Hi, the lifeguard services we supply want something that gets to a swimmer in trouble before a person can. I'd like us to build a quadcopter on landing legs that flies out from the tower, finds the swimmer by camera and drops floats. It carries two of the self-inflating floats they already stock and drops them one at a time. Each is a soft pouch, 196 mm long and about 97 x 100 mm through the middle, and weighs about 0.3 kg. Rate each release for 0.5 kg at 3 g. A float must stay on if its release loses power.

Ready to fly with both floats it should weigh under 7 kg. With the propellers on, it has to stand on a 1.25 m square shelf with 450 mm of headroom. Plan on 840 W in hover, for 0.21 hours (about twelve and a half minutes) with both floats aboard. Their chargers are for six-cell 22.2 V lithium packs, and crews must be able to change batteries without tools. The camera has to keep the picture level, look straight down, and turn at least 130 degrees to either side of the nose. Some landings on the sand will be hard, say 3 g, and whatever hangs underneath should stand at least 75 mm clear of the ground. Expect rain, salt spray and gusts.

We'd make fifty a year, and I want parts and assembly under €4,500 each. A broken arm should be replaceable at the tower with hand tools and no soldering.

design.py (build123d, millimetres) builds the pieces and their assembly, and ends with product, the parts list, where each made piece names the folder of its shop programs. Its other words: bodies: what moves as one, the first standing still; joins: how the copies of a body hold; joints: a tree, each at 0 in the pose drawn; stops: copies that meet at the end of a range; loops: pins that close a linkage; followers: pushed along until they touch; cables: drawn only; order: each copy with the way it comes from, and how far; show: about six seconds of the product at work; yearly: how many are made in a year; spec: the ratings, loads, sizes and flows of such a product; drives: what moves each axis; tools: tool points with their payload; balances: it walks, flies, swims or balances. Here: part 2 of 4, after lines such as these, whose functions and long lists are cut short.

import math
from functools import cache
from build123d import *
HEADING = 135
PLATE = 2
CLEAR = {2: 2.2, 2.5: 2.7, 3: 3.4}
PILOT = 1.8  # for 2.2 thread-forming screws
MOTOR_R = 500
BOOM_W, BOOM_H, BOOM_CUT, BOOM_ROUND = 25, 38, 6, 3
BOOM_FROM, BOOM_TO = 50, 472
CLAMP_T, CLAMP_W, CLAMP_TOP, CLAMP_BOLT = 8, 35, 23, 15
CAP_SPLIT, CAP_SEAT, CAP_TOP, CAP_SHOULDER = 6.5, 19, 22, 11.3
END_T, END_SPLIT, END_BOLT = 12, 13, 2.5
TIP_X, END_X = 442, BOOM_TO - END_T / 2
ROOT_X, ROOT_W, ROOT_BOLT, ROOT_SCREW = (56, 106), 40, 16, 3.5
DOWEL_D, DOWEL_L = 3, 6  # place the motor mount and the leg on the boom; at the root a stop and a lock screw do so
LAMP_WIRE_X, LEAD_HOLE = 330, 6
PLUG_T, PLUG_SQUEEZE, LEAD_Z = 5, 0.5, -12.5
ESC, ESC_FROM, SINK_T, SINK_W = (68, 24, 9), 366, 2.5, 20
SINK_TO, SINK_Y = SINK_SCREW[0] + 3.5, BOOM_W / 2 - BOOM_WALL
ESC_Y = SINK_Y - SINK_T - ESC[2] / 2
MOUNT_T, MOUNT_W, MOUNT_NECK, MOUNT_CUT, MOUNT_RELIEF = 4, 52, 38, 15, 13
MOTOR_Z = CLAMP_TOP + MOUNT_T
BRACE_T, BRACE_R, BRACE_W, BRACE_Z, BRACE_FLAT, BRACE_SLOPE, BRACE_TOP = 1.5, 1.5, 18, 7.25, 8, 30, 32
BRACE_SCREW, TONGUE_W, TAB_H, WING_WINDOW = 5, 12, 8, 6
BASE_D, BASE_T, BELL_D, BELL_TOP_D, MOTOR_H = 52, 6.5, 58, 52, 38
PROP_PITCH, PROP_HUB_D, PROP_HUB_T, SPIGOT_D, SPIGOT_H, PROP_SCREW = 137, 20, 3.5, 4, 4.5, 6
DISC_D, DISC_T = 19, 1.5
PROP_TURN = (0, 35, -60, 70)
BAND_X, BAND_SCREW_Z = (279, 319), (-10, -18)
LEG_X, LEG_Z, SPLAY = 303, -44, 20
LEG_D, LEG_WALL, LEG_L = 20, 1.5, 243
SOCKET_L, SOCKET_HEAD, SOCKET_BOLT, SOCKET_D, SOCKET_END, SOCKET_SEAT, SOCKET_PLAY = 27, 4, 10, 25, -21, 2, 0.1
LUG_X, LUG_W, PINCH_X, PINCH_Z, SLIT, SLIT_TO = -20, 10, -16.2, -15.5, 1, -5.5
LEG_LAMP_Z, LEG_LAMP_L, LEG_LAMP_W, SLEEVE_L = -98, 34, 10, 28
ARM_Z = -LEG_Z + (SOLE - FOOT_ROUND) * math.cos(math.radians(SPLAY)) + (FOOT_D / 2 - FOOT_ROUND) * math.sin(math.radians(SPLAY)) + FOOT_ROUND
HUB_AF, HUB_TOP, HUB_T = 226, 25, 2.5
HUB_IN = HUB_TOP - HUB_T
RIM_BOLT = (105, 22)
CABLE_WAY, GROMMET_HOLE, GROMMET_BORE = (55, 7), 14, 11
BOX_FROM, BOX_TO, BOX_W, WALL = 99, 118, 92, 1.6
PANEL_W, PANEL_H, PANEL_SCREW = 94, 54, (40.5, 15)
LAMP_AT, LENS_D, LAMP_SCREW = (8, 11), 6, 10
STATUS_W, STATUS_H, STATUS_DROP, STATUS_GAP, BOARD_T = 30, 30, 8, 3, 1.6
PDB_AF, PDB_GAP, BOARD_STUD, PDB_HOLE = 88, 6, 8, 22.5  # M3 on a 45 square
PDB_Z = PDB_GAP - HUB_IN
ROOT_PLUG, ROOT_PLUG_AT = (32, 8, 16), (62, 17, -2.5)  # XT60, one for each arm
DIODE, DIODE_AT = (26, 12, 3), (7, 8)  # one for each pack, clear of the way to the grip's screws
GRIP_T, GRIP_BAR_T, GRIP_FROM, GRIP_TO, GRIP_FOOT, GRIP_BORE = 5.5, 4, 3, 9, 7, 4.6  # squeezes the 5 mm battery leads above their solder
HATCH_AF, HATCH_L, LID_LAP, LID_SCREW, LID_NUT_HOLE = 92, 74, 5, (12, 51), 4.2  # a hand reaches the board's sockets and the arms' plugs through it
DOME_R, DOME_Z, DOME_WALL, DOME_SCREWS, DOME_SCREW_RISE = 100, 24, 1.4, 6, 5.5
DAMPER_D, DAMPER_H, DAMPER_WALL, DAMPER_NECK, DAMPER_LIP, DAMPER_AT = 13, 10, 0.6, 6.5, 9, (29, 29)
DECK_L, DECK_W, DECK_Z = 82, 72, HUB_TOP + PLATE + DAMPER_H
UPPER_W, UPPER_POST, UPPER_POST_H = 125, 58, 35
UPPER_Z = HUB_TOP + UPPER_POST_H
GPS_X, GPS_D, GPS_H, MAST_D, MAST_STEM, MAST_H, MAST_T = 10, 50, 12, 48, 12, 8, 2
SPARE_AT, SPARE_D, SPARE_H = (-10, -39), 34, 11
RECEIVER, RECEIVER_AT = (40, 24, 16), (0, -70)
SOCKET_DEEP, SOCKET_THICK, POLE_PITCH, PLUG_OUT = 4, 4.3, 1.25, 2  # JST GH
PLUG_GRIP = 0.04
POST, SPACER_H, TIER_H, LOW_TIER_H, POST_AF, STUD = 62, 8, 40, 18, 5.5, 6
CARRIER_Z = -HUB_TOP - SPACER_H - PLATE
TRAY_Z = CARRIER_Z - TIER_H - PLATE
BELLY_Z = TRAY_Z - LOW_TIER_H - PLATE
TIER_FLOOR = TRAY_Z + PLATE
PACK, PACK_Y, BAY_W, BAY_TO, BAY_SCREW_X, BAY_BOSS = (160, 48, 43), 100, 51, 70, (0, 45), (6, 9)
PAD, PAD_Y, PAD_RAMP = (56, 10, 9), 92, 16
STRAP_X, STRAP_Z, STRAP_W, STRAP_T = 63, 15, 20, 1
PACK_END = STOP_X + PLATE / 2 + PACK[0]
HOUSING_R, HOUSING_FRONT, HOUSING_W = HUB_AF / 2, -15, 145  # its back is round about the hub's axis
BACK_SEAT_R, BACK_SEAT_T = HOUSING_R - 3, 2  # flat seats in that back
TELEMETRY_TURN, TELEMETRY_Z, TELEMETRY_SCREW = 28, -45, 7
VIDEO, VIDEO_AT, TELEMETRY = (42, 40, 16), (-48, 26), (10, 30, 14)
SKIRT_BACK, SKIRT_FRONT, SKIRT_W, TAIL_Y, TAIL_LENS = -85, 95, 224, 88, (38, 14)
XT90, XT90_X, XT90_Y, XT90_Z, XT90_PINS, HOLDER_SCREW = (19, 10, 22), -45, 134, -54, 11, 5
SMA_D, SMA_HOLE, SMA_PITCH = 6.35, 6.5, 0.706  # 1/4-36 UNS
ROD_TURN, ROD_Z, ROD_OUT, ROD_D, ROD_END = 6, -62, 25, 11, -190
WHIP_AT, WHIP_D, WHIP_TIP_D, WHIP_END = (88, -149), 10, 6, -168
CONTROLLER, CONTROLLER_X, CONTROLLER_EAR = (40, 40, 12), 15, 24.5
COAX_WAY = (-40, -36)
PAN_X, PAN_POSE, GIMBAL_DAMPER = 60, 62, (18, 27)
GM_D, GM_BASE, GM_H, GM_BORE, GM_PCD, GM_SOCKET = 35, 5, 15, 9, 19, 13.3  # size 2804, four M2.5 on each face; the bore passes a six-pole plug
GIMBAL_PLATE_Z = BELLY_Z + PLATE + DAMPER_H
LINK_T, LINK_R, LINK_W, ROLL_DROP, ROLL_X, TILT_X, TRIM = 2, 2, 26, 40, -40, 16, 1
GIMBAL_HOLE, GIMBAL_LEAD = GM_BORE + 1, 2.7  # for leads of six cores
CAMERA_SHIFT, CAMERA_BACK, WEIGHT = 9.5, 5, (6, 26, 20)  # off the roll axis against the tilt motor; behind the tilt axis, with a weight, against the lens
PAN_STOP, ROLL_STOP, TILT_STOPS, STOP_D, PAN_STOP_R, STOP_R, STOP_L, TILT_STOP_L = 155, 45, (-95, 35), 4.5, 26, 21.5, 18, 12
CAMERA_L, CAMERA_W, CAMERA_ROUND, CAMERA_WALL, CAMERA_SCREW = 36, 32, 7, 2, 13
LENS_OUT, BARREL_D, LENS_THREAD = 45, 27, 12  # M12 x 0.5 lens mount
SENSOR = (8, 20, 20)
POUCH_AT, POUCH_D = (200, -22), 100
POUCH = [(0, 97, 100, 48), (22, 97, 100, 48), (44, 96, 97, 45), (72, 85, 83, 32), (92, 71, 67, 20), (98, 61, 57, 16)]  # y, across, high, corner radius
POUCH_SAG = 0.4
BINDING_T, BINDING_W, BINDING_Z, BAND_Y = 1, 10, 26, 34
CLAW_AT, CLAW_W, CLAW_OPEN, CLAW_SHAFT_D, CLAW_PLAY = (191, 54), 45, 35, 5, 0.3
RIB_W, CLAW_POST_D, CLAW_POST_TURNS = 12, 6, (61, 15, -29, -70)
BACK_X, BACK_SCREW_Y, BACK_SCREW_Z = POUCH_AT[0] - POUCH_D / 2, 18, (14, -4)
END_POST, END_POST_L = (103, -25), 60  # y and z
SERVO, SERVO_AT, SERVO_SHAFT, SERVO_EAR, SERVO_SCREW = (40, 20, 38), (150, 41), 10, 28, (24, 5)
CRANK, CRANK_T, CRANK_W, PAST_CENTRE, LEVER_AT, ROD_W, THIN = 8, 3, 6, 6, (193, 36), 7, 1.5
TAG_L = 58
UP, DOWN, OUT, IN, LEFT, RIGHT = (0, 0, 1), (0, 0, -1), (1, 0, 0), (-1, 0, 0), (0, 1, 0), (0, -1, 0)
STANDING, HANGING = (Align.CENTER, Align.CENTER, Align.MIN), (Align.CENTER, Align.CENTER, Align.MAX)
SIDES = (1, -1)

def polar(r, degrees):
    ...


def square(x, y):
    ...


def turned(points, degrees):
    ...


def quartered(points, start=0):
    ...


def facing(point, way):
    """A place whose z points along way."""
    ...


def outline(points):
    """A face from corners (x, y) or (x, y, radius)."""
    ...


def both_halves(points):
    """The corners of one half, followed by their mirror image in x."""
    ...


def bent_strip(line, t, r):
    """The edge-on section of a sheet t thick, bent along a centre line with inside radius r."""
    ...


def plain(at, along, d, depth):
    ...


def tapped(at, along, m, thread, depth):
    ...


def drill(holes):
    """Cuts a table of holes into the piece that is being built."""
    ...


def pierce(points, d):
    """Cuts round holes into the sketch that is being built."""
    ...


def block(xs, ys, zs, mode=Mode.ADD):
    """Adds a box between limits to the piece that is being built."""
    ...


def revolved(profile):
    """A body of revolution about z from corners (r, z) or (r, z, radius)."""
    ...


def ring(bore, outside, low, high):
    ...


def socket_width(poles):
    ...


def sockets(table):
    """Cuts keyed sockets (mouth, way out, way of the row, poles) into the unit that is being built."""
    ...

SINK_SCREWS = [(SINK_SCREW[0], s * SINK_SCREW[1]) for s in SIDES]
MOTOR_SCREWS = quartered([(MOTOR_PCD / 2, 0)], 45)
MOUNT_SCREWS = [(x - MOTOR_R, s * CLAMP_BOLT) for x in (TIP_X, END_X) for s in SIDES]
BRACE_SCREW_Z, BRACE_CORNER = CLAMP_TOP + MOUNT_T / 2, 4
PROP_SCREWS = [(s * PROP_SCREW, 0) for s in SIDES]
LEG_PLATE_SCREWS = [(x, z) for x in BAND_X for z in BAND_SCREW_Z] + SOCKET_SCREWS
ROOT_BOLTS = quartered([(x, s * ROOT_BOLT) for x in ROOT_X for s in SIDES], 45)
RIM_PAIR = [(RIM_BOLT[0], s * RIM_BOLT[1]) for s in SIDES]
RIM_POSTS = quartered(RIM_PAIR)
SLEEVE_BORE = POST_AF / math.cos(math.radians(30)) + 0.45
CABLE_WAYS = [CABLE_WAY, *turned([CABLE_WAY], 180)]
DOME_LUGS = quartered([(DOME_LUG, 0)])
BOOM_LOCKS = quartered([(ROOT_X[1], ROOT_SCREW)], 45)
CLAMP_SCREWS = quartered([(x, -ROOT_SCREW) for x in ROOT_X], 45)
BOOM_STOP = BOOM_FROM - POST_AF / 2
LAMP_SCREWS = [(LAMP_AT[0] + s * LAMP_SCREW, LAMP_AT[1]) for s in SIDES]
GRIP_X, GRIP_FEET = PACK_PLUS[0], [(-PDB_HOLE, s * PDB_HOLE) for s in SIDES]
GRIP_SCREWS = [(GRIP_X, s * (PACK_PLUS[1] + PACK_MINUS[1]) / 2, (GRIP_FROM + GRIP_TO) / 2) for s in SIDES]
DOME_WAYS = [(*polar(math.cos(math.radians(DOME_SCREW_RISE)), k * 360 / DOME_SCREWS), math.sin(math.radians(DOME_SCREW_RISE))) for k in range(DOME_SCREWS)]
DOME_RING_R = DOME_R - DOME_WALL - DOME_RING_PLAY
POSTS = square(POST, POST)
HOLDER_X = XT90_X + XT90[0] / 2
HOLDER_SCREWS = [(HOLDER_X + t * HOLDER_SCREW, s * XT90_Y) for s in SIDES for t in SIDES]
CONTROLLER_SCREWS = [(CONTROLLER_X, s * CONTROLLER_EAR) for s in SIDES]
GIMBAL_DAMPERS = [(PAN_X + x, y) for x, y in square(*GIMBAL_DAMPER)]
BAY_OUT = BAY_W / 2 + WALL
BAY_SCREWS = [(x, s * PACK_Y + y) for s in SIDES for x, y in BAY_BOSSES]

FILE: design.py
@cache
def make_battery_strap():
    """It is sewn round the bar of one wall, passes the slot of the other, and folds back on itself."""
    eye, front = STRAP_X + 0.5, PACK_END + 2 * STRAP_T
    with BuildPart() as part:
        with BuildSketch():
            add(outline([(eye, -BAY_OUT - STRAP_T, STRAP_T), (front, -BAY_OUT - STRAP_T, 4), (front, BAY_OUT + STRAP_T, 4), (eye, BAY_OUT + STRAP_T, STRAP_T),
                         (eye, BAY_W / 2 - STRAP_T, STRAP_T), (PACK_END, BAY_W / 2 - STRAP_T), (PACK_END, STRAP_T - BAY_W / 2), (eye, STRAP_T - BAY_W / 2, STRAP_T)]))
            for s in SIDES:
                add(outline([(eye + STRAP_T, s * BAY_W / 2), (PACK_END - 1, s * BAY_W / 2), (BAY_TO + 1, s * BAY_OUT), (eye + STRAP_T, s * BAY_OUT)]), mode=Mode.SUBTRACT)
        extrude(amount=STRAP_W / 2, both=True)
    return part.part


VIDEO_EARS = [(s * (VIDEO[0] / 2 + 3.5), 0) for s in SIDES]
VIDEO_SCREWS = [(VIDEO_AT[0] + x, VIDEO_AT[1] + y) for x, y in VIDEO_EARS]
VIDEO_BOSS = 9
VIDEO_SOCKETS = {"supply": ((-5, -VIDEO[1] / 2, VIDEO[2] / 2), RIGHT, OUT, 2), "video": ((VIDEO[0] / 2, -13, VIDEO[2] / 2), OUT, LEFT, 2)}
CONTROL_END, CONTROL_TOP = CONTROLLER[0] / 2, CONTROLLER[2]
CONTROL_SOCKETS = {
    "supply": ((CONTROL_END, 3, CONTROL_TOP / 2), OUT, LEFT, 4), "autopilot": ((CONTROL_END, 12, CONTROL_TOP / 2), OUT, LEFT, 4), "video": ((-CONTROL_END, 13, CONTROL_TOP / 2), IN, LEFT, 2),
    **{name: ((10, y, CONTROL_TOP), UP, OUT, 6) for name, y in (("pan", -GM_SOCKET), ("roll", -7), ("camera", -1), ("tilt", 5))}}


def housing_plan(inset=0):
    with BuildSketch() as plan:
        Circle(HOUSING_R - inset)
        with Locations((HOUSING_FRONT - inset, 0)):
            Rectangle(HOUSING_R, HOUSING_W - 2 * inset, align=(Align.MAX, Align.CENTER), mode=Mode.INTERSECT)
        fillet([v for v in plan.vertices() if abs(v.Y) > 1], 5 - inset)
    return plan.sketch


def back_seat(turn, z):
    """A seat inside the housing's back, with x toward the hub's axis."""
    return Rot(0, 0, -turn) * Pos(-BACK_SEAT_R, 0, z)


@cache
def make_radio_housing():
    posts = [p for p in POSTS if p[0] < 0]
    with BuildPart() as part:
        with BuildSketch():
            add(housing_plan())
        extrude(amount=TIER_H)
        with BuildSketch(Plane.XY.offset(WALL)):
            add(housing_plan(WALL))
        extrude(amount=TIER_H, mode=Mode.SUBTRACT)
        with BuildSketch():
            with Locations(*posts):
                Circle(SLEEVE_BORE / 2 + WALL)
            with Locations(*[(x, y * 1.11) for x, y in posts]):
                Rectangle(WALL, 6)
        extrude(amount=TIER_H)
        with Locations(*VIDEO_SCREWS):
            Cylinder(3, VIDEO_BOSS, align=STANDING)
        with Locations(CABLE_WAYS[1]):  # a collar keeps the leads off the tray's edge
            Cylinder(GROMMET_HOLE / 2 - 0.4, PLATE + 0.5, align=HANGING)
        for z in (6, 20, 25, 35):  # flutes across the back
            add(ring(2 * HOUSING_R - 0.8, 2 * HOUSING_R + 2, z - 0.6, z + 0.6), mode=Mode.SUBTRACT)
        for turn, z, width, holes, d, spot_face in ((ROD_TURN, ROD_Z, 14, [0], SMA_HOLE + 0.3, 11), (TELEMETRY_TURN, TELEMETRY_Z, TELEMETRY[1], [s * TELEMETRY_SCREW for s in SIDES], CLEAR[2.5], 5.5)):
            with Locations(back_seat(turn, z - TIER_FLOOR)):
                Box(BACK_SEAT_T - 0.5, width, TELEMETRY[2], align=(Align.MAX, Align.CENTER, Align.CENTER))
                with Locations(*[facing((-BACK_SEAT_T, y, 0), IN) for y in holes]):
                    Cylinder(d / 2, 2 * BACK_SEAT_T + 1, mode=Mode.SUBTRACT)
                    Cylinder(spot_face / 2, BACK_SEAT_T, align=STANDING, mode=Mode.SUBTRACT)
        with BuildSketch(Plane.YZ.offset(HOUSING_FRONT)):  # vents and a cable slot
            with Locations((0, TIER_H / 2)):
                with GridLocations(13, 0, 9, 1):
                    SlotOverall(26, 6, rotation=90)
        extrude(amount=-2, mode=Mode.SUBTRACT)
        drill([plain((*p, 0), UP, SLEEVE_BORE, TIER_H) for p in posts] + [plain((*p, 0), UP, PILOT, VIDEO_BOSS) for p in VIDEO_SCREWS]
              + [plain((*CABLE_WAYS[1], WALL), DOWN, 10, WALL + 2 * PLATE)])
    return part.part


TELEMETRY_THREADS = [((0, s * TELEMETRY_SCREW, 0), OUT) for s in SIDES]
TELEMETRY_SOCKET = ((TELEMETRY[0], -8, -4), OUT, LEFT, 6)


@cache
def make_telemetry_radio():
    with BuildPart() as part:
        Box(*TELEMETRY, align=(Align.MIN, Align.CENTER, Align.CENTER))
        fillet(part.edges().filter_by(Axis.X), 2)
        drill([plain(at, way, 2.5, 6) for at, way in TELEMETRY_THREADS])
        sockets([TELEMETRY_SOCKET])
    return part.part


@cache
def make_skirt():
    length, middle = SKIRT_FRONT - SKIRT_BACK, (SKIRT_FRONT + SKIRT_BACK) / 2
    with BuildPart() as part:
        with BuildSketch():
            with Locations((middle, 0)):
                RectangleRounded(length, SKIRT_W, 4)
                RectangleRounded(length - 2 * WALL, SKIRT_W - 2 * WALL, 4 - WALL, mode=Mode.SUBTRACT)
            for x, y in POSTS:
                end = SKIRT_FRONT - 1 if x > 0 else SKIRT_BACK + 1
                with Locations(((x + end) / 2, y)):
                    Rectangle(abs(end - x), WALL)
            with Locations(*POSTS):
                Circle(SLEEVE_BORE / 2 + WALL)
            pierce(POSTS, SLEEVE_BORE)
        extrude(amount=LOW_TIER_H)
        with BuildSketch(Plane.YZ.offset(SKIRT_BACK)):
            with Locations(*[(s * TAIL_Y, LOW_TIER_H / 2) for s in SIDES]):
                SlotOverall(*TAIL_LENS)
        extrude(amount=WALL, mode=Mode.SUBTRACT)
    return part.part


TAIL_DEPTH = 7


@cache
def make_tail_lamp():
    with BuildPart() as part:
        with BuildSketch():
            SlotOverall(TAIL_LENS[0] - 0.3, TAIL_LENS[1] - 0.3)
        extrude(amount=-TAIL_DEPTH)
        with BuildSketch():
            SlotOverall(TAIL_LENS[0] + 1.5, TAIL_LENS[1] + 1.5)
        extrude(amount=1.2)
        fillet(part.edges().group_by(Axis.Z)[-1], 0.8)
    return part.part


HOLDER_H = XT90_Z - XT90[2] / 2 - TIER_FLOOR
HOOP_FOOT, HOOP_TOP = 8, 3  # the hoop round the socket takes the pull of unplugging


@cache
def make_plug_holder():
    l, w, h = XT90
    with BuildPart() as part:
        Box(l, w + 2.8, HOLDER_H, align=STANDING)
        with BuildSketch(Plane.XZ):
            add(outline([(-l / 2, HOLDER_H), (HOOP_FOOT - l / 2, HOLDER_H), (HOOP_TOP - l / 2, HOLDER_H + h + 1.5), (-l / 2, HOLDER_H + h + 1.5)]))
        extrude(amount=w / 2 + 1.4, both=True)
        block((-l, l), (-w / 2 - 0.2, w / 2 + 0.2), (HOLDER_H, HOLDER_H + h + 0.3), Mode.SUBTRACT)
        drill([plain((s * HOLDER_SCREW, 0, 0), UP, PILOT, HOLDER_H) for s in SIDES])
    return part.part


def xt90(male):
    """Half of an XT90 pair; the halves meet at x = 0."""
    l, w, h = XT90
    with BuildPart() as part:
        block((0, l if male else -l), (-w / 2, w / 2), (-h / 2, h / 2))
        chamfer(part.edges().filter_by(Axis.X).group_by(Axis.Z)[-1], 2)
        with BuildSketch(Plane.YZ):
            RectangleRounded(w - 2.4 + male * PLUG_GRIP, h - 3 + male * PLUG_GRIP, 2)
        extrude(amount=-10, mode=Mode.ADD if male else Mode.SUBTRACT)
    return part.part


@cache
def make_battery_socket():
    return xt90(False)


@cache
def make_battery_plug():
    return xt90(True)


PHASE_PLUG_D, PHASE_PLUG_L = 5, 24


@cache
def make_phase_plug():
    r, l = PHASE_PLUG_D / 2, PHASE_PLUG_L / 2
    return revolved([(0, -l), (r - 0.7, -l), (r, 2 - l), (r, l - 2), (r - 0.7, l), (0, l)])


SMA_OUT, SMA_NUT_T, SMA_BODY = 11, 2, 7


@cache
def make_antenna_socket():
    with BuildPart() as part:
        Cylinder(SMA_D / 2, SMA_OUT, align=STANDING)
        with BuildSketch():
            RegularPolygon(4, 6, major_radius=False)
        extrude(amount=-SMA_BODY)
    return part.part


@cache
def make_rod_antenna():
    reach, drop = ROD_OUT - SMA_NUT_T, ROD_Z - ROD_END
    with BuildPart() as part:
        add(revolved([(SMA_D / 2, 0), (4.8, 0), (4.8, 11), (3.8, 12), (3.8, reach), (0, reach), (0, 8), (SMA_D / 2, 8)]))
        with Locations(facing((0, 0, reach), RIGHT)):
            add(revolved([(0, -6), (ROD_D / 2, -6, 3), (ROD_D / 2, drop, 3), (0, drop)]))
    return part.part


@cache
def make_whip_antenna():
    length = TRAY_Z - SMA_NUT_T - WHIP_END
    return revolved([(SMA_D / 2, 0), (WHIP_D / 2, 0), (WHIP_D / 2, length - 76), (WHIP_TIP_D / 2, length - 52), (WHIP_TIP_D / 2, length, 2), (0, length), (0, 8), (SMA_D / 2, 8)])


# ---------------------------------------------------------------- gimbal

GM_SCREWS = quartered([(GM_PCD / 2, 0)], 45)
GM_THREAD = 4
GM_SOCKET_AT = ((0, GM_SOCKET, 0), DOWN, OUT, 6)
GM_WINDOW = (socket_width(6) + 0.8, SOCKET_THICK + 1.2)
ROLL_FACE, TILT_FACE = ROLL_X + GM_H, CAMERA_W / 2 + GM_H - CAMERA_SHIFT
ROLL_TAIL = 18


def stator_face(turn):
    """Cuts a motor's screw holes, lead hole and, toward turn, the window over its socket into the sketch that is being built."""
    pierce(GM_SCREWS, CLEAR[2.5])
    pierce([(0, 0)], GIMBAL_HOLE)
    with Locations(polar(GM_SOCKET, turn)):
        RectangleRounded(*GM_WINDOW, 1.6, rotation=turn + 90, mode=Mode.SUBTRACT)


def rotor_face():
    """Cuts a motor's lead hole, and slots along x for its screws, into the sketch that is being built."""
    pierce([(0, 0)], GIMBAL_HOLE)
    with Locations(*GM_SCREWS):
        SlotCenterToCenter(2 * TRIM, CLEAR[2.5], mode=Mode.SUBTRACT)


def stator_leg(length):
    """The leg of a link that carries a stator at the origin; it runs along x to the bend."""
    with BuildSketch() as sketch:
        Circle(LINK_W / 2)
        Rectangle(length, LINK_W, align=(Align.MIN, Align.CENTER))
        stator_face(0)
        pierce([(STOP_R, 0)], CLEAR[2.5])
    return sketch.sketch


def yoke_leg(length):
    """The yoke's leg under the pan motor; it runs along -x to the bend, and the pan stop strikes the floor of its two notches."""
    with BuildSketch() as sketch:
        with Locations((TRIM, 0)):
            Circle(LINK_W / 2)
            Rectangle(length + TRIM, LINK_W, align=(Align.MAX, Align.CENTER))
        rotor_face()
        for s in SIDES:
            x, y = polar(PAN_STOP_R, s * PAN_STOP)
            with Locations((x + 1, y + s * (LINK_W - STOP_D) / 2)):
                RectangleRounded(STOP_D + 6, LINK_W, 2, mode=Mode.SUBTRACT)
    return sketch.sketch


def roll_leg(length):
    """The roll arm's leg on its motor; it runs along x to the bend, and its upper edge strikes the roll stop either way."""
    edge = STOP_R * math.cos(math.radians(ROLL_STOP)) - STOP_D / 2
    with BuildSketch() as sketch:
        add(outline([(-ROLL_TAIL, -LINK_W / 2, 6), (length, -LINK_W / 2), (length, LINK_W / 2), (-ROLL_TAIL, edge, 1)]))
        rotor_face()
    return sketch.sketch


@cache
def make_gimbal_plate():
    x, y = GIMBAL_DAMPER[0] + 6, GIMBAL_DAMPER[1] + 6
    with BuildPart() as part:
        with BuildSketch():
            add(outline([(-x, -y, 6), (x, -y, 6), (PAN_STOP_R + 4, 0, 10), (x, y, 6), (-x, y, 6)]))
            pierce(square(*GIMBAL_DAMPER), DAMPER_NECK)
            pierce([(PAN_STOP_R, 0)], CLEAR[2.5])
            stator_face(-90)
        extrude(amount=PLATE)
    return part.part


@cache
def make_gimbal_stator():
    with BuildPart() as part:
        add(revolved([(GM_BORE / 2, 0), (GM_D / 2 - 0.5, 0), (GM_D / 2 - 0.5, GM_BASE - 0.4), (GM_D / 2 - 2.5, GM_BASE - 0.4), (GM_D / 2 - 2.5, GM_H - 4.8), (GM_BORE / 2, GM_H - 4.8)]))
        drill([plain((*p, 0), UP, 2.5, GM_THREAD) for p in GM_SCREWS])
        sockets([GM_SOCKET_AT])
    return part.part


@cache
def make_gimbal_rotor():
    with BuildPart() as part:
        add(revolved([(GM_D / 2 - 2.4, GM_BASE), (GM_D / 2, GM_BASE), (GM_D / 2, GM_H - 1), (GM_D / 2 - 1, GM_H), (GM_BORE / 2, GM_H), (GM_BORE / 2, GM_H - 4.7), (GM_D / 2 - 2.4, GM_H - 4.7)]))
        drill([plain((*p, GM_H), DOWN, 2.5, GM_THREAD) for p in GM_SCREWS])
    return part.part


@cache
def make_gimbal_yoke():
    x, z, reach = ROLL_X - LINK_T / 2, -LINK_T / 2, LINK_R + LINK_T
    with BuildPart() as part:
        with BuildSketch(Plane.XZ):
            add(bent_strip([(x + reach, z), (x, z), (x, z - reach)], LINK_T, LINK_R))
        extrude(amount=LINK_W / 2, both=True)
        extrude(yoke_leg(-x - reach), LINK_T, DOWN)
        extrude(Plane((ROLL_X, 0, -ROLL_DROP), UP, IN) * stator_leg(ROLL_DROP + z - reach), LINK_T)
    return part.part


@cache
def make_roll_arm():
    x, y, reach = ROLL_FACE + LINK_T / 2, TILT_FACE + LINK_T / 2, LINK_R + LINK_T
    with BuildPart() as part:
        with BuildSketch():
            add(bent_strip([(x, y - reach), (x, y), (x + reach, y)], LINK_T, LINK_R))
        extrude(amount=LINK_W / 2, both=True)
        extrude(Plane((ROLL_FACE, 0, 0), LEFT, OUT) * roll_leg(y - reach), LINK_T)
        extrude(Plane((TILT_X, TILT_FACE, 0), IN, LEFT) * stator_leg(TILT_X - x - reach), LINK_T)
    return part.part


CAMERA_SCREWS = square(CAMERA_SCREW, CAMERA_SCREW)
WEIGHT_SCREWS = [(s * 7, 0) for s in SIDES]
WEIGHT_HOLES = [tapped((0, *p), OUT, 2.5, WEIGHT[0] + 1, WEIGHT[0] + 2.5) for p in WEIGHT_SCREWS]
LUG_D, LUG_H = 5, 6
LUG_TURN = 2 * math.degrees(math.asin((STOP_D + LUG_D) / (4 * STOP_R)))
TILT_LUGS = [polar(STOP_R, 180 - stop - math.copysign(LUG_TURN, stop)) for stop in TILT_STOPS]


@cache
def make_counterweight():
    with BuildPart() as part:
        Box(*WEIGHT, align=(Align.MIN, Align.CENTER, Align.CENTER))
        drill(WEIGHT_HOLES)
    return part.part


@cache
def make_camera_housing():
    inner, side = CAMERA_L - 2 * CAMERA_WALL, Plane((CAMERA_BACK, CAMERA_W / 2, 0), OUT, RIGHT)
    with BuildPart() as part:
        with BuildSketch(Plane.XZ.offset(-CAMERA_W / 2)):
            RectangleRounded(CAMERA_L, CAMERA_L, CAMERA_ROUND)
        extrude(amount=CAMERA_W - CAMERA_WALL)
        fillet(part.edges().group_by(Axis.Y)[-1], 2)
        with BuildSketch(side.offset(-LUG_H)):
            with Locations(*TILT_LUGS):
                Circle(LUG_D / 2)
        extrude(amount=2 * LUG_H)
        with BuildSketch(side.offset(1)):
            x, z = TILT_LUGS[0]
            SlotCenterPoint((x, z + 2), (x, z), LUG_D)
        extrude(amount=LUG_H - 1)
        with BuildSketch(Plane.XZ.offset(CAMERA_WALL - CAMERA_W / 2)):
            RectangleRounded(inner, inner, CAMERA_ROUND - CAMERA_WALL)
            with Locations(*square(CAMERA_SCREW + 1.5, CAMERA_SCREW + 1.5)):
                RectangleRounded(8, 8, 2.5, mode=Mode.SUBTRACT)
        extrude(amount=CAMERA_W, mode=Mode.SUBTRACT)
        with BuildSketch(side):
            Circle(GIMBAL_HOLE / 2)
            with Locations(*GM_SCREWS):
                SlotCenterToCenter(2 * TRIM, CLEAR[2.5])
        extrude(amount=CAMERA_WALL, mode=Mode.SUBTRACT)
        drill([plain((CAMERA_L / 2, 0, 0), IN, LENS_THREAD + 0.4, CAMERA_WALL)] + [plain((x, CAMERA_WALL - CAMERA_W / 2, z), LEFT, PILOT, 9) for x, z in CAMERA_SCREWS]
              + [plain((-CAMERA_L / 2, *p), OUT, CLEAR[2.5] + 0.2, CAMERA_WALL) for p in WEIGHT_SCREWS])
    return part.part


@cache
def make_camera_cover():
    with BuildPart() as part:
        with BuildSketch():
            RectangleRounded(CAMERA_L, CAMERA_L, CAMERA_ROUND)
        extrude(amount=CAMERA_WALL)
        chamfer(part.edges().group_by(Axis.Z)[-1], 0.8)
        with BuildSketch():
            RectangleRounded(CAMERA_L - 2 * CAMERA_WALL - 0.5, 20.4, 1)
            RectangleRounded(20.4, CAMERA_L - 2 * CAMERA_WALL - 0.5, 1)
        extrude(amount=-1)
        drill([plain((*p, 0), UP, CLEAR[2] + 0.2, CAMERA_WALL) for p in CAMERA_SCREWS])
    return part.part


MODULE_SOCKET = ((-1, 0, -SENSOR[0] - 3), OUT, LEFT, 6)


@cache
def make_camera_module():
    with BuildPart() as part:
        Box(SENSOR[1], SENSOR[2], SENSOR[0], align=HANGING)
        block((-6.5, -1), (-6, 6), (-SENSOR[0] - 6, -SENSOR[0]))
        drill([plain((0, 0, 0), DOWN, LENS_THREAD, 6)])
        sockets([MODULE_SOCKET])
    return part.part


LENS_L = LENS_OUT - CAMERA_L / 2


@cache
def make_lens():
    r = BARREL_D / 2
    return revolved([(0, -7), (LENS_THREAD / 2, -7), (LENS_THREAD / 2, 0), (r - 3, 0), (r - 3, 3), (r, 4), (r, 15), (r - 2.5, 16), (r - 2.5, 19), (r - 1.5, 20), (r - 1.5, LENS_L, 0.8), (r - 4.5, LENS_L), (r - 4.5, LENS_L - 3), (0, LENS_L - 3)])


@cache
def make_lens_glass():
    return revolved([(0, LENS_L - 3), (BARREL_D / 2 - 4.5, LENS_L - 3), (BARREL_D / 2 - 4.5, LENS_L - 2), (4, LENS_L - 0.8, 25), (0, LENS_L - 0.8)])


# ---------------------------------------------------------------- claw and float


def about(centre, r, degrees):
    return (centre[0] + polar(r, degrees)[0], centre[1] + polar(r, degrees)[1])


def bearing(start, end):
    return math.degrees(math.atan2(end[1] - start[1], end[0] - start[0]))


RIB_OUT = CLAW_W / 2 + PLATE
CLAW_POSTS = [about(POUCH_AT, (POUCH_D + RIB_W) / 2, turn) for turn in CLAW_POST_TURNS]
CRANK_AT = (SERVO_AT[0] + SERVO_SHAFT, SERVO_AT[1])
CRANK_SHUT = bearing(CRANK_AT, LEVER_AT) + 180 + PAST_CENTRE
CRANK_TIP = about(CRANK_AT, CRANK, CRANK_SHUT)
ROD_L = math.dist(CRANK_TIP, LEVER_AT)
LEVER_OPEN = about(CLAW_AT, math.dist(CLAW_AT, LEVER_AT), bearing(CLAW_AT, LEVER_AT) + CLAW_OPEN)
REACH = math.dist(CRANK_AT, LEVER_OPEN)
CRANK_SWING = round(CRANK_SHUT - bearing(CRANK_AT, LEVER_OPEN) - math.degrees(math.acos((REACH**2 + CRANK**2 - ROD_L**2) / (2 * REACH * CRANK))))
SERVO_Y = RIB_OUT - CRANK_T - 2 - SERVO[2]
SERVO_SCREWS = [(SERVO_AT[0] + x, SERVO_AT[1] + z) for x, z in square(*SERVO_SCREW)]
BACK_SCREWS = [(s * BACK_SCREW_Y, z) for s in SIDES for z in BACK_SCREW_Z]
END_POSTS = [(s * END_POST[0], END_POST[1]) for s in SIDES]
CHEEK_Y, CHEEK_T = CLAW_W / 2 - CLAW_PLAY, 4
CLAW_BORE = [plain((CLAW_AT[0], -CHEEK_Y, CLAW_AT[1]), LEFT, CLAW_SHAFT_D + 0.2, 2 * CHEEK_Y + 2)]


@cache
def make_release_bracket():
    h, edge, seat, (cx, cz) = HUB_IN, HUB_AF / 2 + 1, BACK_X - PLATE, CLAW_AT
    (sx, sz), (l, w, _), shelf = SERVO_AT, SERVO, SERVO_AT[1] - SERVO[1] / 2
    with BuildPart() as part:
        for s in SIDES:
            with BuildSketch(Plane.XZ.offset(s * CHEEK_Y)):
                add(outline([(RIM_BOLT[0], -h), (seat, -h), (seat, h - 2), (166, h - 2, 10), (186, 28, 4), (187, 44, 6), (cx + 6.5, cz - 5, 4), (cx + 6.5, cz + 6.5, 6), (cx - 8, cz + 6.5, 6), (179, 44, 10),
                             (178, shelf), (edge + 6, shelf, 3), (edge, h), (RIM_BOLT[0], h)]))
                with Locations((125, 0)):
                    RectangleRounded(22, 30, 7, mode=Mode.SUBTRACT)
            extrude(amount=-s * CHEEK_T)
        with BuildSketch(Plane.YZ.offset(seat)):
            Rectangle(2 * CHEEK_Y, 2 * h)
            RectangleRounded(24, 32, 6, mode=Mode.SUBTRACT)
        extrude(amount=-2.5)
        with BuildSketch(Plane.YZ.offset(seat)):
            with Locations(*BACK_SCREWS):
                Circle(3)
        extrude(amount=-9.5)
        block((sx - SERVO_SCREW[0] - 3.5, 180), (-CHEEK_Y, CHEEK_Y), (shelf - 2.5, shelf))
        for s in SIDES:
            block((sx + s * (l / 2 + 0.3), sx + s * (SERVO_SCREW[0] + 3.5)), (SERVO_Y + SERVO_EAR - 9, SERVO_Y + SERVO_EAR), (shelf, shelf + w))
        block((CRANK_TIP[0] - 2, CRANK_TIP[0] + 2), (RIB_OUT - CRANK_T - 1, RIB_OUT), (shelf - 2.5, CRANK_TIP[1] - CRANK_W / 2))
        with Locations(*RIM_PAIR):
            Cylinder(SLEEVE_BORE / 2 + WALL, 2 * h)
        drill([plain((*p, h), DOWN, SLEEVE_BORE, 2 * h) for p in RIM_PAIR] + [plain((seat, *p), IN, PILOT, 9.5) for p in BACK_SCREWS]
              + [plain((x, SERVO_Y + SERVO_EAR, z), RIGHT, PILOT, 9) for x, z in SERVO_SCREWS] + CLAW_BORE)
    return part.part


@cache
def make_back_plate():
    y, z = END_POST
    with BuildPart() as part:
        with BuildSketch():
            add(outline(both_halves([(78, -40, 20), (y + 6, z - 4, 5), (y + 6, z + 4, 5), (30, 20, 10)])))
            pierce(BACK_SCREWS, CLEAR[2] + 0.2)
            pierce(END_POSTS, CLEAR[3])
            for s in SIDES:
                add(outline([(s * 32, 6, 4), (s * 32, -30, 4), (s * 76, -30, 6), (s * 86, -22, 3)]), mode=Mode.SUBTRACT)
        extrude(amount=PLATE)
    return part.part


@cache
def make_claw_rib():
    inner, outer, (cx, cz), last = POUCH_D / 2, POUCH_D / 2 + RIB_W, CLAW_AT, CLAW_POST_TURNS[-1]
    with BuildPart() as part:
        with BuildSketch() as rib:
            Circle(outer)
            Circle(inner, mode=Mode.SUBTRACT)
            add(outline([(0, 0), polar(2 * outer, last), polar(3 * outer, 10), polar(2 * outer, 100)]), mode=Mode.INTERSECT)
            with Locations(polar((inner + outer) / 2, last)):
                Circle(RIB_W / 2)
            ear = [(cx - 5, cz + 5, 4.5), (cx + 4.5, cz + 5, 4.5), (cx + 9, 41, 12), (222, 33), (205, 30), (cx - 8, 28, 3), (cx - 8, 40, 10)]
            add(outline([(x - POUCH_AT[0], z - POUCH_AT[1], *r) for x, z, *r in ear]))
            pierce([(x - POUCH_AT[0], z - POUCH_AT[1]) for x, z in CLAW_POSTS + [CLAW_AT]], CLEAR[3] - 0.3)
            pierce([(LEVER_AT[0] - POUCH_AT[0], LEVER_AT[1] - POUCH_AT[1])], CLEAR[2])
        extrude(amount=PLATE)
    return part.part


@cache
def make_servo():
    with BuildPart() as part:
        Box(*SERVO, align=STANDING)
        fillet(part.edges().filter_by(Axis.Z), 1.5)
        with BuildSketch(Plane.XY.offset(SERVO_EAR)):
            RectangleRounded(2 * SERVO_SCREW[0] + 6, SERVO[1] - 2, 1.5)
            pierce(square(*SERVO_SCREW), CLEAR[2] + 0.2)
        extrude(amount=PLATE)
        with Locations((SERVO_SHAFT, 0, SERVO[2])):
            Cylinder(5.5, 0.5, align=STANDING)
            Cylinder(3.05, 12, mode=Mode.SUBTRACT)
    return part.part


@cache
def make_servo_crank():
    with BuildPart() as part:
        with BuildSketch():
            Circle(4.5)
            SlotCenterPoint((CRANK / 2, 0), (CRANK, 0), CRANK_W)
            pierce([(CRANK, 0)], 2)
        extrude(amount=-CRANK_T)
        Cylinder(3, RIB_OUT - SERVO_Y - SERVO[2] + 5.95, align=HANGING)
    return part.part


@cache
def make_release_link():
    with BuildPart() as part:
        with BuildSketch():
            SlotCenterPoint((ROD_L / 2, 0), (ROD_L, 0), ROD_W)
            pierce([(0, 0), (ROD_L, 0)], 3.2)
        extrude(amount=THIN)
    return part.part


PIVOT_THREAD = 4.5


@cache
def make_pivot_screw():
    with BuildPart() as part:
        add(revolved([(0, -PIVOT_THREAD), (1, -PIVOT_THREAD), (1, 0), (1.5, 0), (1.5, THIN + 0.2), (2.5, THIN + 0.2), (2.5, THIN + 1.9, 0.4), (0, THIN + 1.9)]))
        with BuildSketch(Plane.XY.offset(THIN + 1.9)):
            RegularPolygon(0.75, 6, major_radius=False)
        extrude(amount=-1.2, mode=Mode.SUBTRACT)
    return part.part


@cache
def pouch_body(grow=0):
    """The packed pouch about its own middle: round where the claw grips it, squarer toward its ends."""
    with BuildPart() as part:
        for y, across, high, radius in [(-y, *rest) for y, *rest in POUCH[:0:-1]] + POUCH:
            with BuildSketch(Plane.XZ.offset(y)):
                RectangleRounded(across + 2 * grow, high + 2 * grow, radius + grow)
        loft()
    return part.part


@cache
def make_float_pack():
    return pouch_body()


def tape(xs, ys, zs):
    """What lies of a skin of binding tape between these limits."""
    with BuildPart() as part:
        block(xs, ys, zs)
        add(pouch_body(BINDING_T), mode=Mode.INTERSECT)
        add(pouch_body(), mode=Mode.SUBTRACT)
    return part.part


@cache
def make_flap_binding():
    end = POUCH[-1][0] - 2
    return tape((12, POUCH_D), (-end, end), (BINDING_Z - BINDING_W / 2, BINDING_Z + BINDING_W / 2))


@cache
def make_flap_band():
    reach = BINDING_Z - BINDING_W / 2
    return tape((0, POUCH_D), (BAND_Y - BINDING_W / 2, BAND_Y + BINDING_W / 2), (-reach, reach))


@cache
def make_flap_tab():
    y, across, high, _ = POUCH[-2]
    x, z = across / 2, -high / 2
    with BuildPart() as part:
        with BuildSketch(Plane.XZ.offset(y)):
            add(bent_strip([(x - 14, z + 6), (x - 14, z - 20), (x - 28, z - 42)], 2, 12))
        extrude(amount=-BINDING_W)
        add(pouch_body(), mode=Mode.SUBTRACT)
    return part.part


@cache
def make_pull_toggle():
    with BuildPart() as part:
        Box(19, 7, 14, align=HANGING)
        fillet(part.edges().filter_by(Axis.Z), 3)
    return part.part


@cache
def make_pull_tag():
    with BuildPart() as part:
        with BuildSketch(Plane.XZ.offset(-2)):
            add(outline(both_halves([(5, -14), (7, 14 - TAG_L, 20), (2, -TAG_L, 1)])))
        extrude(amount=1)
    return part.part


@cache
def make_pull_loop():
    with BuildPart() as part:
        with BuildSketch(Plane.XZ):
            with Locations((0, -TAG_L / 2 - 3)):
                Ellipse(13.5, TAG_L / 2 - 5)
                Ellipse(11, TAG_L / 2 - 7, mode=Mode.SUBTRACT)
            with Locations((0, -14)):
                Rectangle(40, TAG_L, align=(Align.CENTER, Align.MAX), mode=Mode.INTERSECT)
        extrude(amount=1, both=True)
    return part.part


# ---------------------------------------------------------------- standard parts

HEADS = {("cap", 2): (3.8, 2, 1.5), ("cap", 2.5): (4.5, 2.5, 2), ("cap", 3): (5.5, 3, 2.5), ("button", 2.5): (4.7, 1.4, 1.5), ("button", 3): (5.7, 1.65, 2), ("pan", 2.2): (4.2, 1.8, 1.4)}


@cache
def make_screw(head, d, length):
    across, high, key = HEADS[head, d]
    crown = [(across / 2, high - 0.25), (across / 2 - 0.25, high)] if head == "cap" else [(across / 2, high * 0.2), (across * 0.38, high * 0.8, 1), (across * 0.2, high)]
    tip = [(0.2, -length), (d / 2, 1.8 - length)] if head == "pan" else [(d / 2 - 0.3, -length), (d / 2, 0.3 - length)]
    with BuildPart() as part:
        add(revolved([(0, -length), *tip, (d / 2, 0), (across / 2, 0), *crown, (0, high)]))
        with BuildSketch(Plane.XY.offset(high)):
            RegularPolygon(key / 2, 6, major_radius=False)
        extrude(amount=-high * 0.55, mode=Mode.SUBTRACT)
    return part.part


@cache
def make_nut(d, flats, high, collar=0):
    with BuildPart() as part:
        with BuildSketch():
            RegularPolygon(flats / 2, 6, major_radius=False)
        extrude(amount=high)
        if collar:
            Cylinder(flats / 2 - 0.2, high + collar, align=STANDING)
        Cylinder(d / 2, high + collar, align=STANDING, mode=Mode.SUBTRACT)
    return part.part


def post_depth(length, stud):
    return min(8, length - 1.5) if stud else length


@cache
def make_post(length, stud=0):
    """A hexagon standoff M3, hanging from z = 0; its stud points up."""
    with BuildPart() as part:
        with BuildSketch():
            RegularPolygon(POST_AF / 2, 6, major_radius=False)
        extrude(amount=-length)
        if stud:
            Cylinder(3 / 2, stud, align=STANDING)
        drill([plain((0, 0, -length), UP, 3, post_depth(length, stud))])
    return part.part


def round_post_depth(length):
    return min(10, length / 2 - 0.5)


@cache
def make_round_post(d, length, m=3):
    """A round standoff, tapped at both ends, standing on z = 0."""
    deep = round_post_depth(length)
    return revolved([(m / 2, 0), (d / 2 - 0.2, 0), (d / 2, 0.2), (d / 2, length - 0.2), (d / 2 - 0.2, length), (m / 2, length), (m / 2, length - deep), (0, length - deep), (0, deep), (m / 2, deep)])

@cache
def make_damper():
    neck, lip, ball, bore = DAMPER_NECK / 2, DAMPER_LIP / 2, DAMPER_D / 2, 2
    with BuildPart() as half:
        with BuildSketch(Plane.XZ):
            with BuildLine():
                Polyline((lip - 0.75, 1), (bore, 1), (bore, -PLATE - 1.5), (neck, -PLATE - 1.5), (lip, -PLATE - 0.5), (lip, -PLATE), (neck, -PLATE), (neck, 0), (lip, 0), (lip, 1))
                TangentArc((ball, DAMPER_H / 2), (lip, 1), tangent=(0, -1))
                Line((ball, DAMPER_H / 2), (ball - DAMPER_WALL, DAMPER_H / 2))
                TangentArc((ball - DAMPER_WALL, DAMPER_H / 2), (lip - 0.75, 1), tangent=(0, -1))
            make_face()
        revolve(axis=Axis.Z)
        mirror(about=Plane.XY.offset(DAMPER_H / 2))
    return half.part


@cache
def make_grommet():
    r, lip = GROMMET_HOLE / 2, GROMMET_HOLE / 2 + 0.7
    return revolved([(GROMMET_BORE / 2, -1.2, 0.8), (lip, -1.2, 0.5), (lip, 0), (r, 0), (r, HUB_T), (lip, HUB_T), (lip, HUB_T + 1.2, 0.5), (GROMMET_BORE / 2, HUB_T + 1.2, 0.8)])


@cache
def make_lead_bush(hole=LEAD_HOLE):
    r, bore = hole / 2, hole / 2 - 0.5
    return revolved([(bore, -LINK_T), (r, -LINK_T), (r + 0.3, -1), (r + 0.3, 0), (r + 1, 0), (r + 1, 0.8, 0.3), (bore, 0.8, 0.6)])


@cache
def make_dowel(length):
    r = DOWEL_D / 2
    return revolved([(0, 0), (r - 0.3, 0), (r, 0.3), (r, length - 0.3), (r - 0.3, length), (0, length)])


@cache
def make_ring(bore, outside, low, high):
    return ring(bore, outside, low, high)


# ---------------------------------------------------------------- where every copy stands

BODY = Pos(0, 0, ARM_Z) * Rot(0, 0, HEADING)
QUARTERS = [BODY * Rot(0, 0, 90 * k) for k in range(4)]  # front, left, rear, right
FRONT, REAR, FLANKS = QUARTERS[0], QUARTERS[2], QUARTERS[1::2]
ARMS = [quarter * Rot(0, 0, 45) for quarter in QUARTERS]  # front left, rear left, rear right, front right
MOTORS = [arm * Pos(MOTOR_R, 0, MOTOR_Z) for arm in ARMS]
ROTORS = [Pos(motor.position) * Rot(0, 0, turn) for motor, turn in zip(MOTORS, PROP_TURN)]
LEG = Pos(LEG_X, 0, LEG_Z) * Rot(0, -SPLAY, 0)
LEGS = [arm * LEG for arm in ARMS]
LAMP_TURN = {1: 45, 2: -45}  # the lamps of the rear legs face aft
ACROSS, FLIP = Location(Plane.YZ), Rot(180, 0, 0)
UNDER, UPRIGHT, ALONG = ACROSS * Rot(0, 0, 180), Location(Plane.XZ), Rot(-90, 0, 0)
PANELS = [quarter * Pos(BOX_TO, 0, 0) * ACROSS for quarter in (FRONT, REAR)]
DOME = BODY * Pos(0, 0, DOME_Z)
PAN = BODY * Pos(PAN_X, 0, GIMBAL_PLATE_Z - GM_H) * Rot(0, 0, PAN_POSE)
ROLL = PAN * Pos(0, 0, -ROLL_DROP)
TILT = ROLL * Pos(TILT_X, -CAMERA_SHIFT, 0)
CAMERA = TILT * Pos(-CAMERA_BACK, 0, 0)
GIMBAL_MOTORS = [ROLL * Location(Plane((ROLL_X, 0, 0), LEFT, OUT)), ROLL * Location(Plane((TILT_X, TILT_FACE, 0), UP, RIGHT))]
GIMBAL_STATORS = [BODY * Pos(PAN_X, 0, GIMBAL_PLATE_Z) * FLIP, *GIMBAL_MOTORS]
GIMBAL_ROTORS = [PAN * Pos(0, 0, GM_H) * FLIP, *GIMBAL_MOTORS]
STOP_POSTS = [GIMBAL_STATORS[0] * Pos(PAN_STOP_R, 0, 0), *[stator * Pos(0, STOP_R, 0) for stator in GIMBAL_MOTORS]]
CAMERA_LID = CAMERA * Pos(0, CAMERA_WALL - CAMERA_W / 2, 0) * UPRIGHT
ROD_SEAT, TELEMETRY_SEAT = BODY * back_seat(ROD_TURN, ROD_Z), BODY * back_seat(TELEMETRY_TURN, TELEMETRY_Z)
SOCKETS = [ROD_SEAT * Location(Plane((0, 0, 0), RIGHT, IN)), BODY * Pos(*WHIP_AT, TIER_FLOOR) * FLIP]
PHASE_PLUG_AT, PHASE_PLUG_RISE, PHASE_PLUG_PITCH = (MOTOR_R + 4, 0, -9), 15, 6
POUCHES = [flank * Pos(BACK_X + POUCH[0][1] / 2, 0, POUCH_AT[1] - POUCH_SAG) for flank in FLANKS]
TAG = POUCHES[0] * Pos(0, 0, -POUCH[0][2] / 2) * Rot(0, 0, 135)
DECK_TOP, UPPER_TOP, BOARD_TOP = DECK_Z + PLATE, UPPER_Z + PLATE, PDB_Z + BOARD_T


def on(frames, *places):
    return [frame * place for frame in frames for place in places]


def above(points, z):
    return [Pos(x, y, z) for x, y in points]


def below(points, z):
    return [Pos(x, y, z) * FLIP for x, y in points]


def clamp_bolts(xs):
    return [(x, s * CLAMP_BOLT) for x in xs for s in SIDES]


def side_screws(points, y):
    return [facing((x, s * y, z), (0, s, 0)) for s in SIDES for x, z in points]


def beside(points, y):
    return [Pos(x, y, z) * ALONG for x, z in points]


AT = {
    "Arm tube": on(ARMS, Pos(BOOM_FROM, 0, 0)),
    "Arm plug": on(ARMS, Pos(BOOM_TO - PLUG_T, 0, 0) * ACROSS),
    "Root saddle": on(ARMS, *[Pos(x, 0, 0) * UNDER for x in ROOT_X]),
    "Saddle screw": on([BODY], *below(ROOT_BOLTS, -HUB_TOP)),
    "Root clamp": on(ARMS, *[Pos(x, 0, 0) * ACROSS for x in ROOT_X]),
    "Clamp screw": on([BODY], *above(CLAMP_SCREWS, HUB_TOP)),
    "Boom stop": on(ARMS, Pos(BOOM_STOP, 0, -HUB_IN) * Rot(0, 0, 90) * FLIP),
    "Boom dowel": on(ARMS, Pos(TIP_X, 0, CLAMP_TOP) * FLIP, Pos(BAND_X[1], 0, -CLAMP_TOP)),
    "Boom lock screw": on([BODY], *above(BOOM_LOCKS, HUB_TOP)),
    "Tip saddle": on(ARMS, Pos(TIP_X, 0, 0) * ACROSS),
    "End clamp": on(ARMS, Pos(END_X, 0, 0) * ACROSS),
    "End cap": on(ARMS, Pos(END_X, 0, 0) * UNDER),
    "Clamp cap": on(ARMS, *[Pos(x, 0, 0) * ACROSS for x in BAND_X], Pos(TIP_X, 0, 0) * UNDER),
    "Cap screw": on(ARMS, *above(clamp_bolts(BAND_X), CAP_SEAT), *below(clamp_bolts([TIP_X]), -CAP_SEAT)),
    "End cap screw": on(ARMS, *below(clamp_bolts([END_X + END_BOLT]), -CAP_SEAT)),
    "Motor plate": on(MOTORS, Pos(0, 0, -MOUNT_T)),
    "Mount screw": on(MOTORS, *above(MOUNT_SCREWS, 0)),
    "Motor screw": on(MOTORS, *below(MOTOR_SCREWS, -MOUNT_T)),
    "Motor brace": on(ARMS, Pos(MOTOR_R, 0, 0)),
    "Brace screw": on(ARMS, *[facing((MOTOR_R + x * BRACE_SCREW, s * (MOUNT_W / 2 + BRACE_T), BRACE_SCREW_Z), (0, s, 0)) for s in SIDES for x in SIDES]),
    "Tab screw": on(ARMS, *[facing((BOOM_TO + BRACE_T, s * CLAMP_BOLT, 0), OUT) for s in SIDES]),
    "Motor base": MOTORS,
    "Stator": MOTORS,
    "Bell": ROTORS,
    "Propeller CW": on(ROTORS[0::2], Pos(0, 0, MOTOR_H)),
    "Propeller CCW": on(ROTORS[1::2], Pos(0, 0, MOTOR_H)),
    "Propeller disc": on(ROTORS, Pos(0, 0, MOTOR_H + PROP_HUB_T)),
    "Propeller screw": on(ROTORS, *above(PROP_SCREWS, MOTOR_H + PROP_HUB_T + DISC_T)),
    "Phase plug": on(ARMS, *[Pos(*PHASE_PLUG_AT) * Rot(0, 90 - PHASE_PLUG_RISE, 0) * Pos(0, j * PHASE_PLUG_PITCH, 0) for j in (-1, 0, 1)]),
    "Controller plate": on(ARMS, Pos(ESC_FROM, SINK_Y, 0) * UPRIGHT),
    "Controller screw": on(ARMS, *beside(SINK_SCREWS, BOOM_W / 2)),
    "Speed controller": on(ARMS, Pos(ESC_FROM + ESC[0] / 2, SINK_Y - SINK_T, 0) * UPRIGHT),
    "Controller pad": on(ARMS, Pos(ESC_FROM + ESC[0] / 2, ESC_Y - ESC[2] / 2, 0) * Rot(0, 180, 0)),
    "Root plug": on(QUARTERS, Pos(*ROOT_PLUG_AT)),
    "Leg saddle": on(ARMS, *[Pos(x, 0, 0) * UNDER for x in BAND_X]),
    "Leg plate": on(ARMS, *[Pos(LEG_X, y, LEG_Z) * UPRIGHT for y in (CLAMP_W / 2 + PLATE, -CLAMP_W / 2)]),
    "Leg plate screw": on(ARMS, *side_screws(LEG_PLATE_SCREWS, CLAMP_W / 2 + PLATE)),
    "Leg socket": LEGS,
    "Pinch screw": on(LEGS, facing((PINCH_X, LUG_W / 2, PINCH_Z), LEFT)),
    "Leg tube": on(LEGS, Pos(0, 0, SOCKET_SEAT)),
    "Foot": on(LEGS, Pos(0, 0, SOCKET_SEAT - LEG_L)),
    "Leg lamp": [LEGS[k] * Pos(0, 0, LEG_LAMP_Z) * Rot(0, 0, turn) for k, turn in LAMP_TURN.items()],
    "Lamp sleeve": [LEGS[k] * Pos(0, 0, LEG_LAMP_Z) * Rot(0, 0, turn) for k, turn in LAMP_TURN.items()],
    "Bottom plate": on([BODY], Pos(0, 0, -HUB_TOP)),
    "Top plate": on([BODY], Pos(0, 0, HUB_IN)),
    "Hub bolt": on([BODY], *above(ROOT_BOLTS, HUB_TOP)),
    "Rim post": on([BODY], *above(RIM_POSTS, HUB_IN)),
    "Rim screw": on([BODY], *below(RIM_POSTS, -HUB_TOP), *above(RIM_POSTS, HUB_TOP)),
    "Grommet": on([BODY], *[place for z in (-HUB_TOP, HUB_IN, CARRIER_Z) for place in above(CABLE_WAYS, z)], Pos(*COAX_WAY, CARRIER_Z)),
    "Hub box": [FRONT, REAR],
    "Button panel": PANELS[:1],
    "Lamp panel": PANELS[1:],
    "Panel screw": on(PANELS, *above(square(*PANEL_SCREW), PLATE)),
    "Arming button": on(PANELS[:1], Pos(0, LAMP_AT[1], PLATE)),
    "Button nut": on(PANELS[:1], Pos(0, LAMP_AT[1], 0) * FLIP),
    "Lamp lens": on(PANELS[1:], Pos(*LAMP_AT, PLATE)),
    "Status board": on(PANELS[1:], Pos(*LAMP_AT, -STATUS_GAP - BOARD_T)),
    "Status spacer": on(PANELS[1:], *below(LAMP_SCREWS, 0)),
    "Status screw": on(PANELS[1:], *above(LAMP_SCREWS, PLATE)),
    "Status nut": on(PANELS[1:], *below(LAMP_SCREWS, -STATUS_GAP - BOARD_T)),
    "Power board": on([BODY], Pos(0, 0, PDB_Z)),
    "Pack diode": on([BODY], *[Pos(DIODE_AT[0], s * DIODE_AT[1], BOARD_TOP) for s in SIDES]),
    "Board post": on([BODY], *below(square(PDB_HOLE, PDB_HOLE), -HUB_IN)),
    "Board screw": on([BODY], *above(turned(GRIP_FEET, 180), BOARD_TOP)),
    "Cord grip": on([BODY], Pos(0, 0, BOARD_TOP)),
    "Cord grip bar": on([BODY], Pos(0, 0, BOARD_TOP)),
    "Grip screw": on([BODY], *[facing((x + GRIP_BAR_T, y, BOARD_TOP + z), OUT) for x, y, z in GRIP_SCREWS]),
    "Grip foot screw": on([BODY], *above(GRIP_FEET, BOARD_TOP + GRIP_FOOT)),
    "Board nut": on([BODY], *below(square(PDB_HOLE, PDB_HOLE), -HUB_TOP)),
    "Stop nut": on(ARMS, *below([(BOOM_STOP, 0)], -HUB_TOP)),
    "Unit screw": on([BODY], *above(CONTROLLER_SCREWS, TIER_FLOOR + PLATE)),
    "Unit nut": on([BODY], *below(CONTROLLER_SCREWS, TRAY_Z)),
    "Dome": [DOME],
    "Dome ring": [DOME],
    "Dome gasket": on([BODY], Pos(0, 0, HUB_TOP)),
    "Dome insert": on([DOME], *[facing(Vector(way) * (DOME_RING_R - 0.05), way) for way in DOME_WAYS]),
    "Dome screw": on([DOME], *[facing(Vector(way) * DOME_R, way) for way in DOME_WAYS]),
    "Ring screw": on([BODY], *below(DOME_LUGS, HUB_IN)),
    "Hatch lid": on([BODY], Pos(0, 0, HUB_TOP)),
    "Lid nut": on([BODY], *above(square(*LID_SCREW), HUB_IN)),
    "Lid screw": on([BODY], *above(square(*LID_SCREW), HUB_TOP + PLATE)),
    "Damper": on([BODY], *above(square(*DAMPER_AT), HUB_TOP + PLATE), *above(GIMBAL_DAMPERS, BELLY_Z + PLATE)),
    "Avionics deck": on([BODY], Pos(0, 0, DECK_Z)),
    "Autopilot": on([BODY], Pos(0, 0, DECK_TOP)),
    "Receiver": on([BODY], Pos(*RECEIVER_AT, HUB_TOP)),
    "Deck post": on([BODY], *above(square(UPPER_POST, UPPER_POST), UPPER_Z)),
    "Upper deck": on([BODY], Pos(0, 0, UPPER_Z)),
    "Post screw": on([BODY], *below(square(UPPER_POST, UPPER_POST), HUB_IN), *above(square(UPPER_POST, UPPER_POST), UPPER_TOP), *below(POSTS, BELLY_Z), *below([(GPS_X, 0)], UPPER_Z)),
    "GPS stand": on([BODY], Pos(GPS_X, 0, UPPER_TOP)),
    "GPS receiver": on([BODY], Pos(GPS_X, 0, UPPER_TOP + MAST_H)),
    "Spare GPS receiver": on([BODY], Pos(*SPARE_AT, UPPER_TOP)),
    "Tier spacer": on([BODY], *above(POSTS, -HUB_TOP)),
    "Spacer screw": on([BODY], *above(POSTS, -HUB_IN)),
    "Carrier plate": on([BODY], Pos(0, 0, CARRIER_Z)),
    "Long post": on([BODY], *above(POSTS, CARRIER_Z)),
    "Battery tray": on([BODY], Pos(0, 0, TRAY_Z)),
    "Short post": on([BODY], *above(POSTS, TRAY_Z)),
    "Belly plate": on([BODY], Pos(0, 0, BELLY_Z)),
    "Skirt": on([BODY], Pos(0, 0, BELLY_Z + PLATE)),
    "Tail lamp": on([BODY], *[Location(Plane((SKIRT_BACK, s * TAIL_Y, TRAY_Z - LOW_TIER_H / 2), RIGHT, IN)) for s in SIDES]),
    "Battery bay": on([BODY], *[Pos(0, s * PACK_Y, TIER_FLOOR) for s in SIDES]),
    "Bay screw": on([BODY], *below(BAY_SCREWS, TRAY_Z)),
    "Battery": on([BODY], *[Pos(PACK_END - PACK[0] / 2, s * PACK_Y, TIER_FLOOR) for s in SIDES]),
    "Battery pad": on([BODY], *[Pos(0, s * PAD_Y, -HUB_TOP) * UPRIGHT for s in SIDES]),
    "Battery strap": on([BODY], *[Pos(0, s * PACK_Y, TIER_FLOOR + STRAP_Z) for s in SIDES]),
    "Plug holder": on([BODY], *[Pos(HOLDER_X, s * XT90_Y, TIER_FLOOR) for s in SIDES]),
    "Holder screw": on([BODY], *below(HOLDER_SCREWS, TRAY_Z)),
    "Battery socket": on([BODY], *[Pos(XT90_X + XT90[0], s * XT90_Y, XT90_Z) for s in SIDES]),
    "Battery plug": on([BODY], *[Pos(XT90_X + XT90[0], s * XT90_Y, XT90_Z) for s in SIDES]),
    "Radio housing": on([BODY], Pos(0, 0, TIER_FLOOR)),
    "Video radio": on([BODY], Pos(*VIDEO_AT, TIER_FLOOR + VIDEO_BOSS)),
    "Video screw": on([BODY], *above(VIDEO_SCREWS, TIER_FLOOR + VIDEO_BOSS + PLATE)),
    "Telemetry radio": [TELEMETRY_SEAT],
    "Telemetry screw": on([TELEMETRY_SEAT], *[facing((-BACK_SEAT_T, s * TELEMETRY_SCREW, 0), IN) for s in SIDES]),
    "Antenna socket": SOCKETS,
    "Antenna nut": on(SOCKETS, Pos(0, 0, 2)),
    "Rod antenna": on(SOCKETS[:1], Pos(0, 0, 2 + SMA_NUT_T)),
    "Whip antenna": on(SOCKETS[1:], Pos(0, 0, 2 + SMA_NUT_T)),
    "Gimbal controller": on([BODY], Pos(CONTROLLER_X, 0, TIER_FLOOR)),
    "Gimbal plate": on([BODY], Pos(PAN_X, 0, GIMBAL_PLATE_Z)),
    "Gimbal stator": GIMBAL_STATORS,
    "Gimbal rotor": GIMBAL_ROTORS,
    "Stator screw": on(GIMBAL_STATORS, *below(GM_SCREWS, -LINK_T)),
    "Rotor screw": on(GIMBAL_ROTORS, *above(GM_SCREWS, GM_H + LINK_T)),
    "Gimbal yoke": [PAN],
    "Roll arm": [ROLL],
    "Stop post": STOP_POSTS[:2],
    "Tilt stop post": STOP_POSTS[2:],
    "Stop screw": on(STOP_POSTS, *below([(0, 0)], -LINK_T)),
    "Gimbal bush": [*on(GIMBAL_STATORS, *below([(0, 0)], -LINK_T)), *on(GIMBAL_ROTORS[:2], Pos(0, 0, GM_H + LINK_T))],
    "Lead bush": [*on([BODY], *below([SPARE_AT], UPPER_Z)), *on([ARMS[k] for k in LAMP_TURN], *below([(LAMP_WIRE_X, 0)], -BOOM_H / 2))],
    "Camera housing": [CAMERA],
    "Camera cover": [CAMERA_LID],
    "Cover screw": on([CAMERA_LID], *above(CAMERA_SCREWS, CAMERA_WALL)),
    "Camera module": on([CAMERA], Pos(CAMERA_L / 2 - CAMERA_WALL, 0, 0) * ACROSS),
    "Inertial board": on([CAMERA], Pos(0, 0, CAMERA_WALL - CAMERA_L / 2)),
    "Counterweight": on([CAMERA], Pos(CAMERA_WALL - CAMERA_L / 2, 0, 0)),
    "Weight screw": on([CAMERA], *[facing((-CAMERA_L / 2, *p), IN) for p in WEIGHT_SCREWS]),
    "Lens": on([CAMERA], Pos(CAMERA_L / 2, 0, 0) * ACROSS),
    "Lens glass": on([CAMERA], Pos(CAMERA_L / 2, 0, 0) * ACROSS),
    "Release bracket": FLANKS,
    "Back plate": on(FLANKS, Pos(BACK_X - PLATE, 0, 0) * ACROSS),
    "Back screw": on(FLANKS, *[facing((BACK_X, *p), OUT) for p in BACK_SCREWS]),
    "End post": on(FLANKS, *[facing((BACK_X, *p), OUT) for p in END_POSTS]),
    "End post screw": on(FLANKS, *[facing((BACK_X - PLATE, *p), IN) for p in END_POSTS]),
    "Claw rib": on(FLANKS, *[Pos(POUCH_AT[0], y, POUCH_AT[1]) * UPRIGHT for y in (RIB_OUT, -CLAW_W / 2)]),
    "Claw post": on(FLANKS, *beside(CLAW_POSTS, -CLAW_W / 2)),
    "Claw shaft": on(FLANKS, *beside([CLAW_AT], -CLAW_W / 2)),
    "Claw screw": on(FLANKS, *side_screws(CLAW_POSTS + [CLAW_AT], RIB_OUT)),
    "Servo": on(FLANKS, *beside([SERVO_AT], SERVO_Y)),
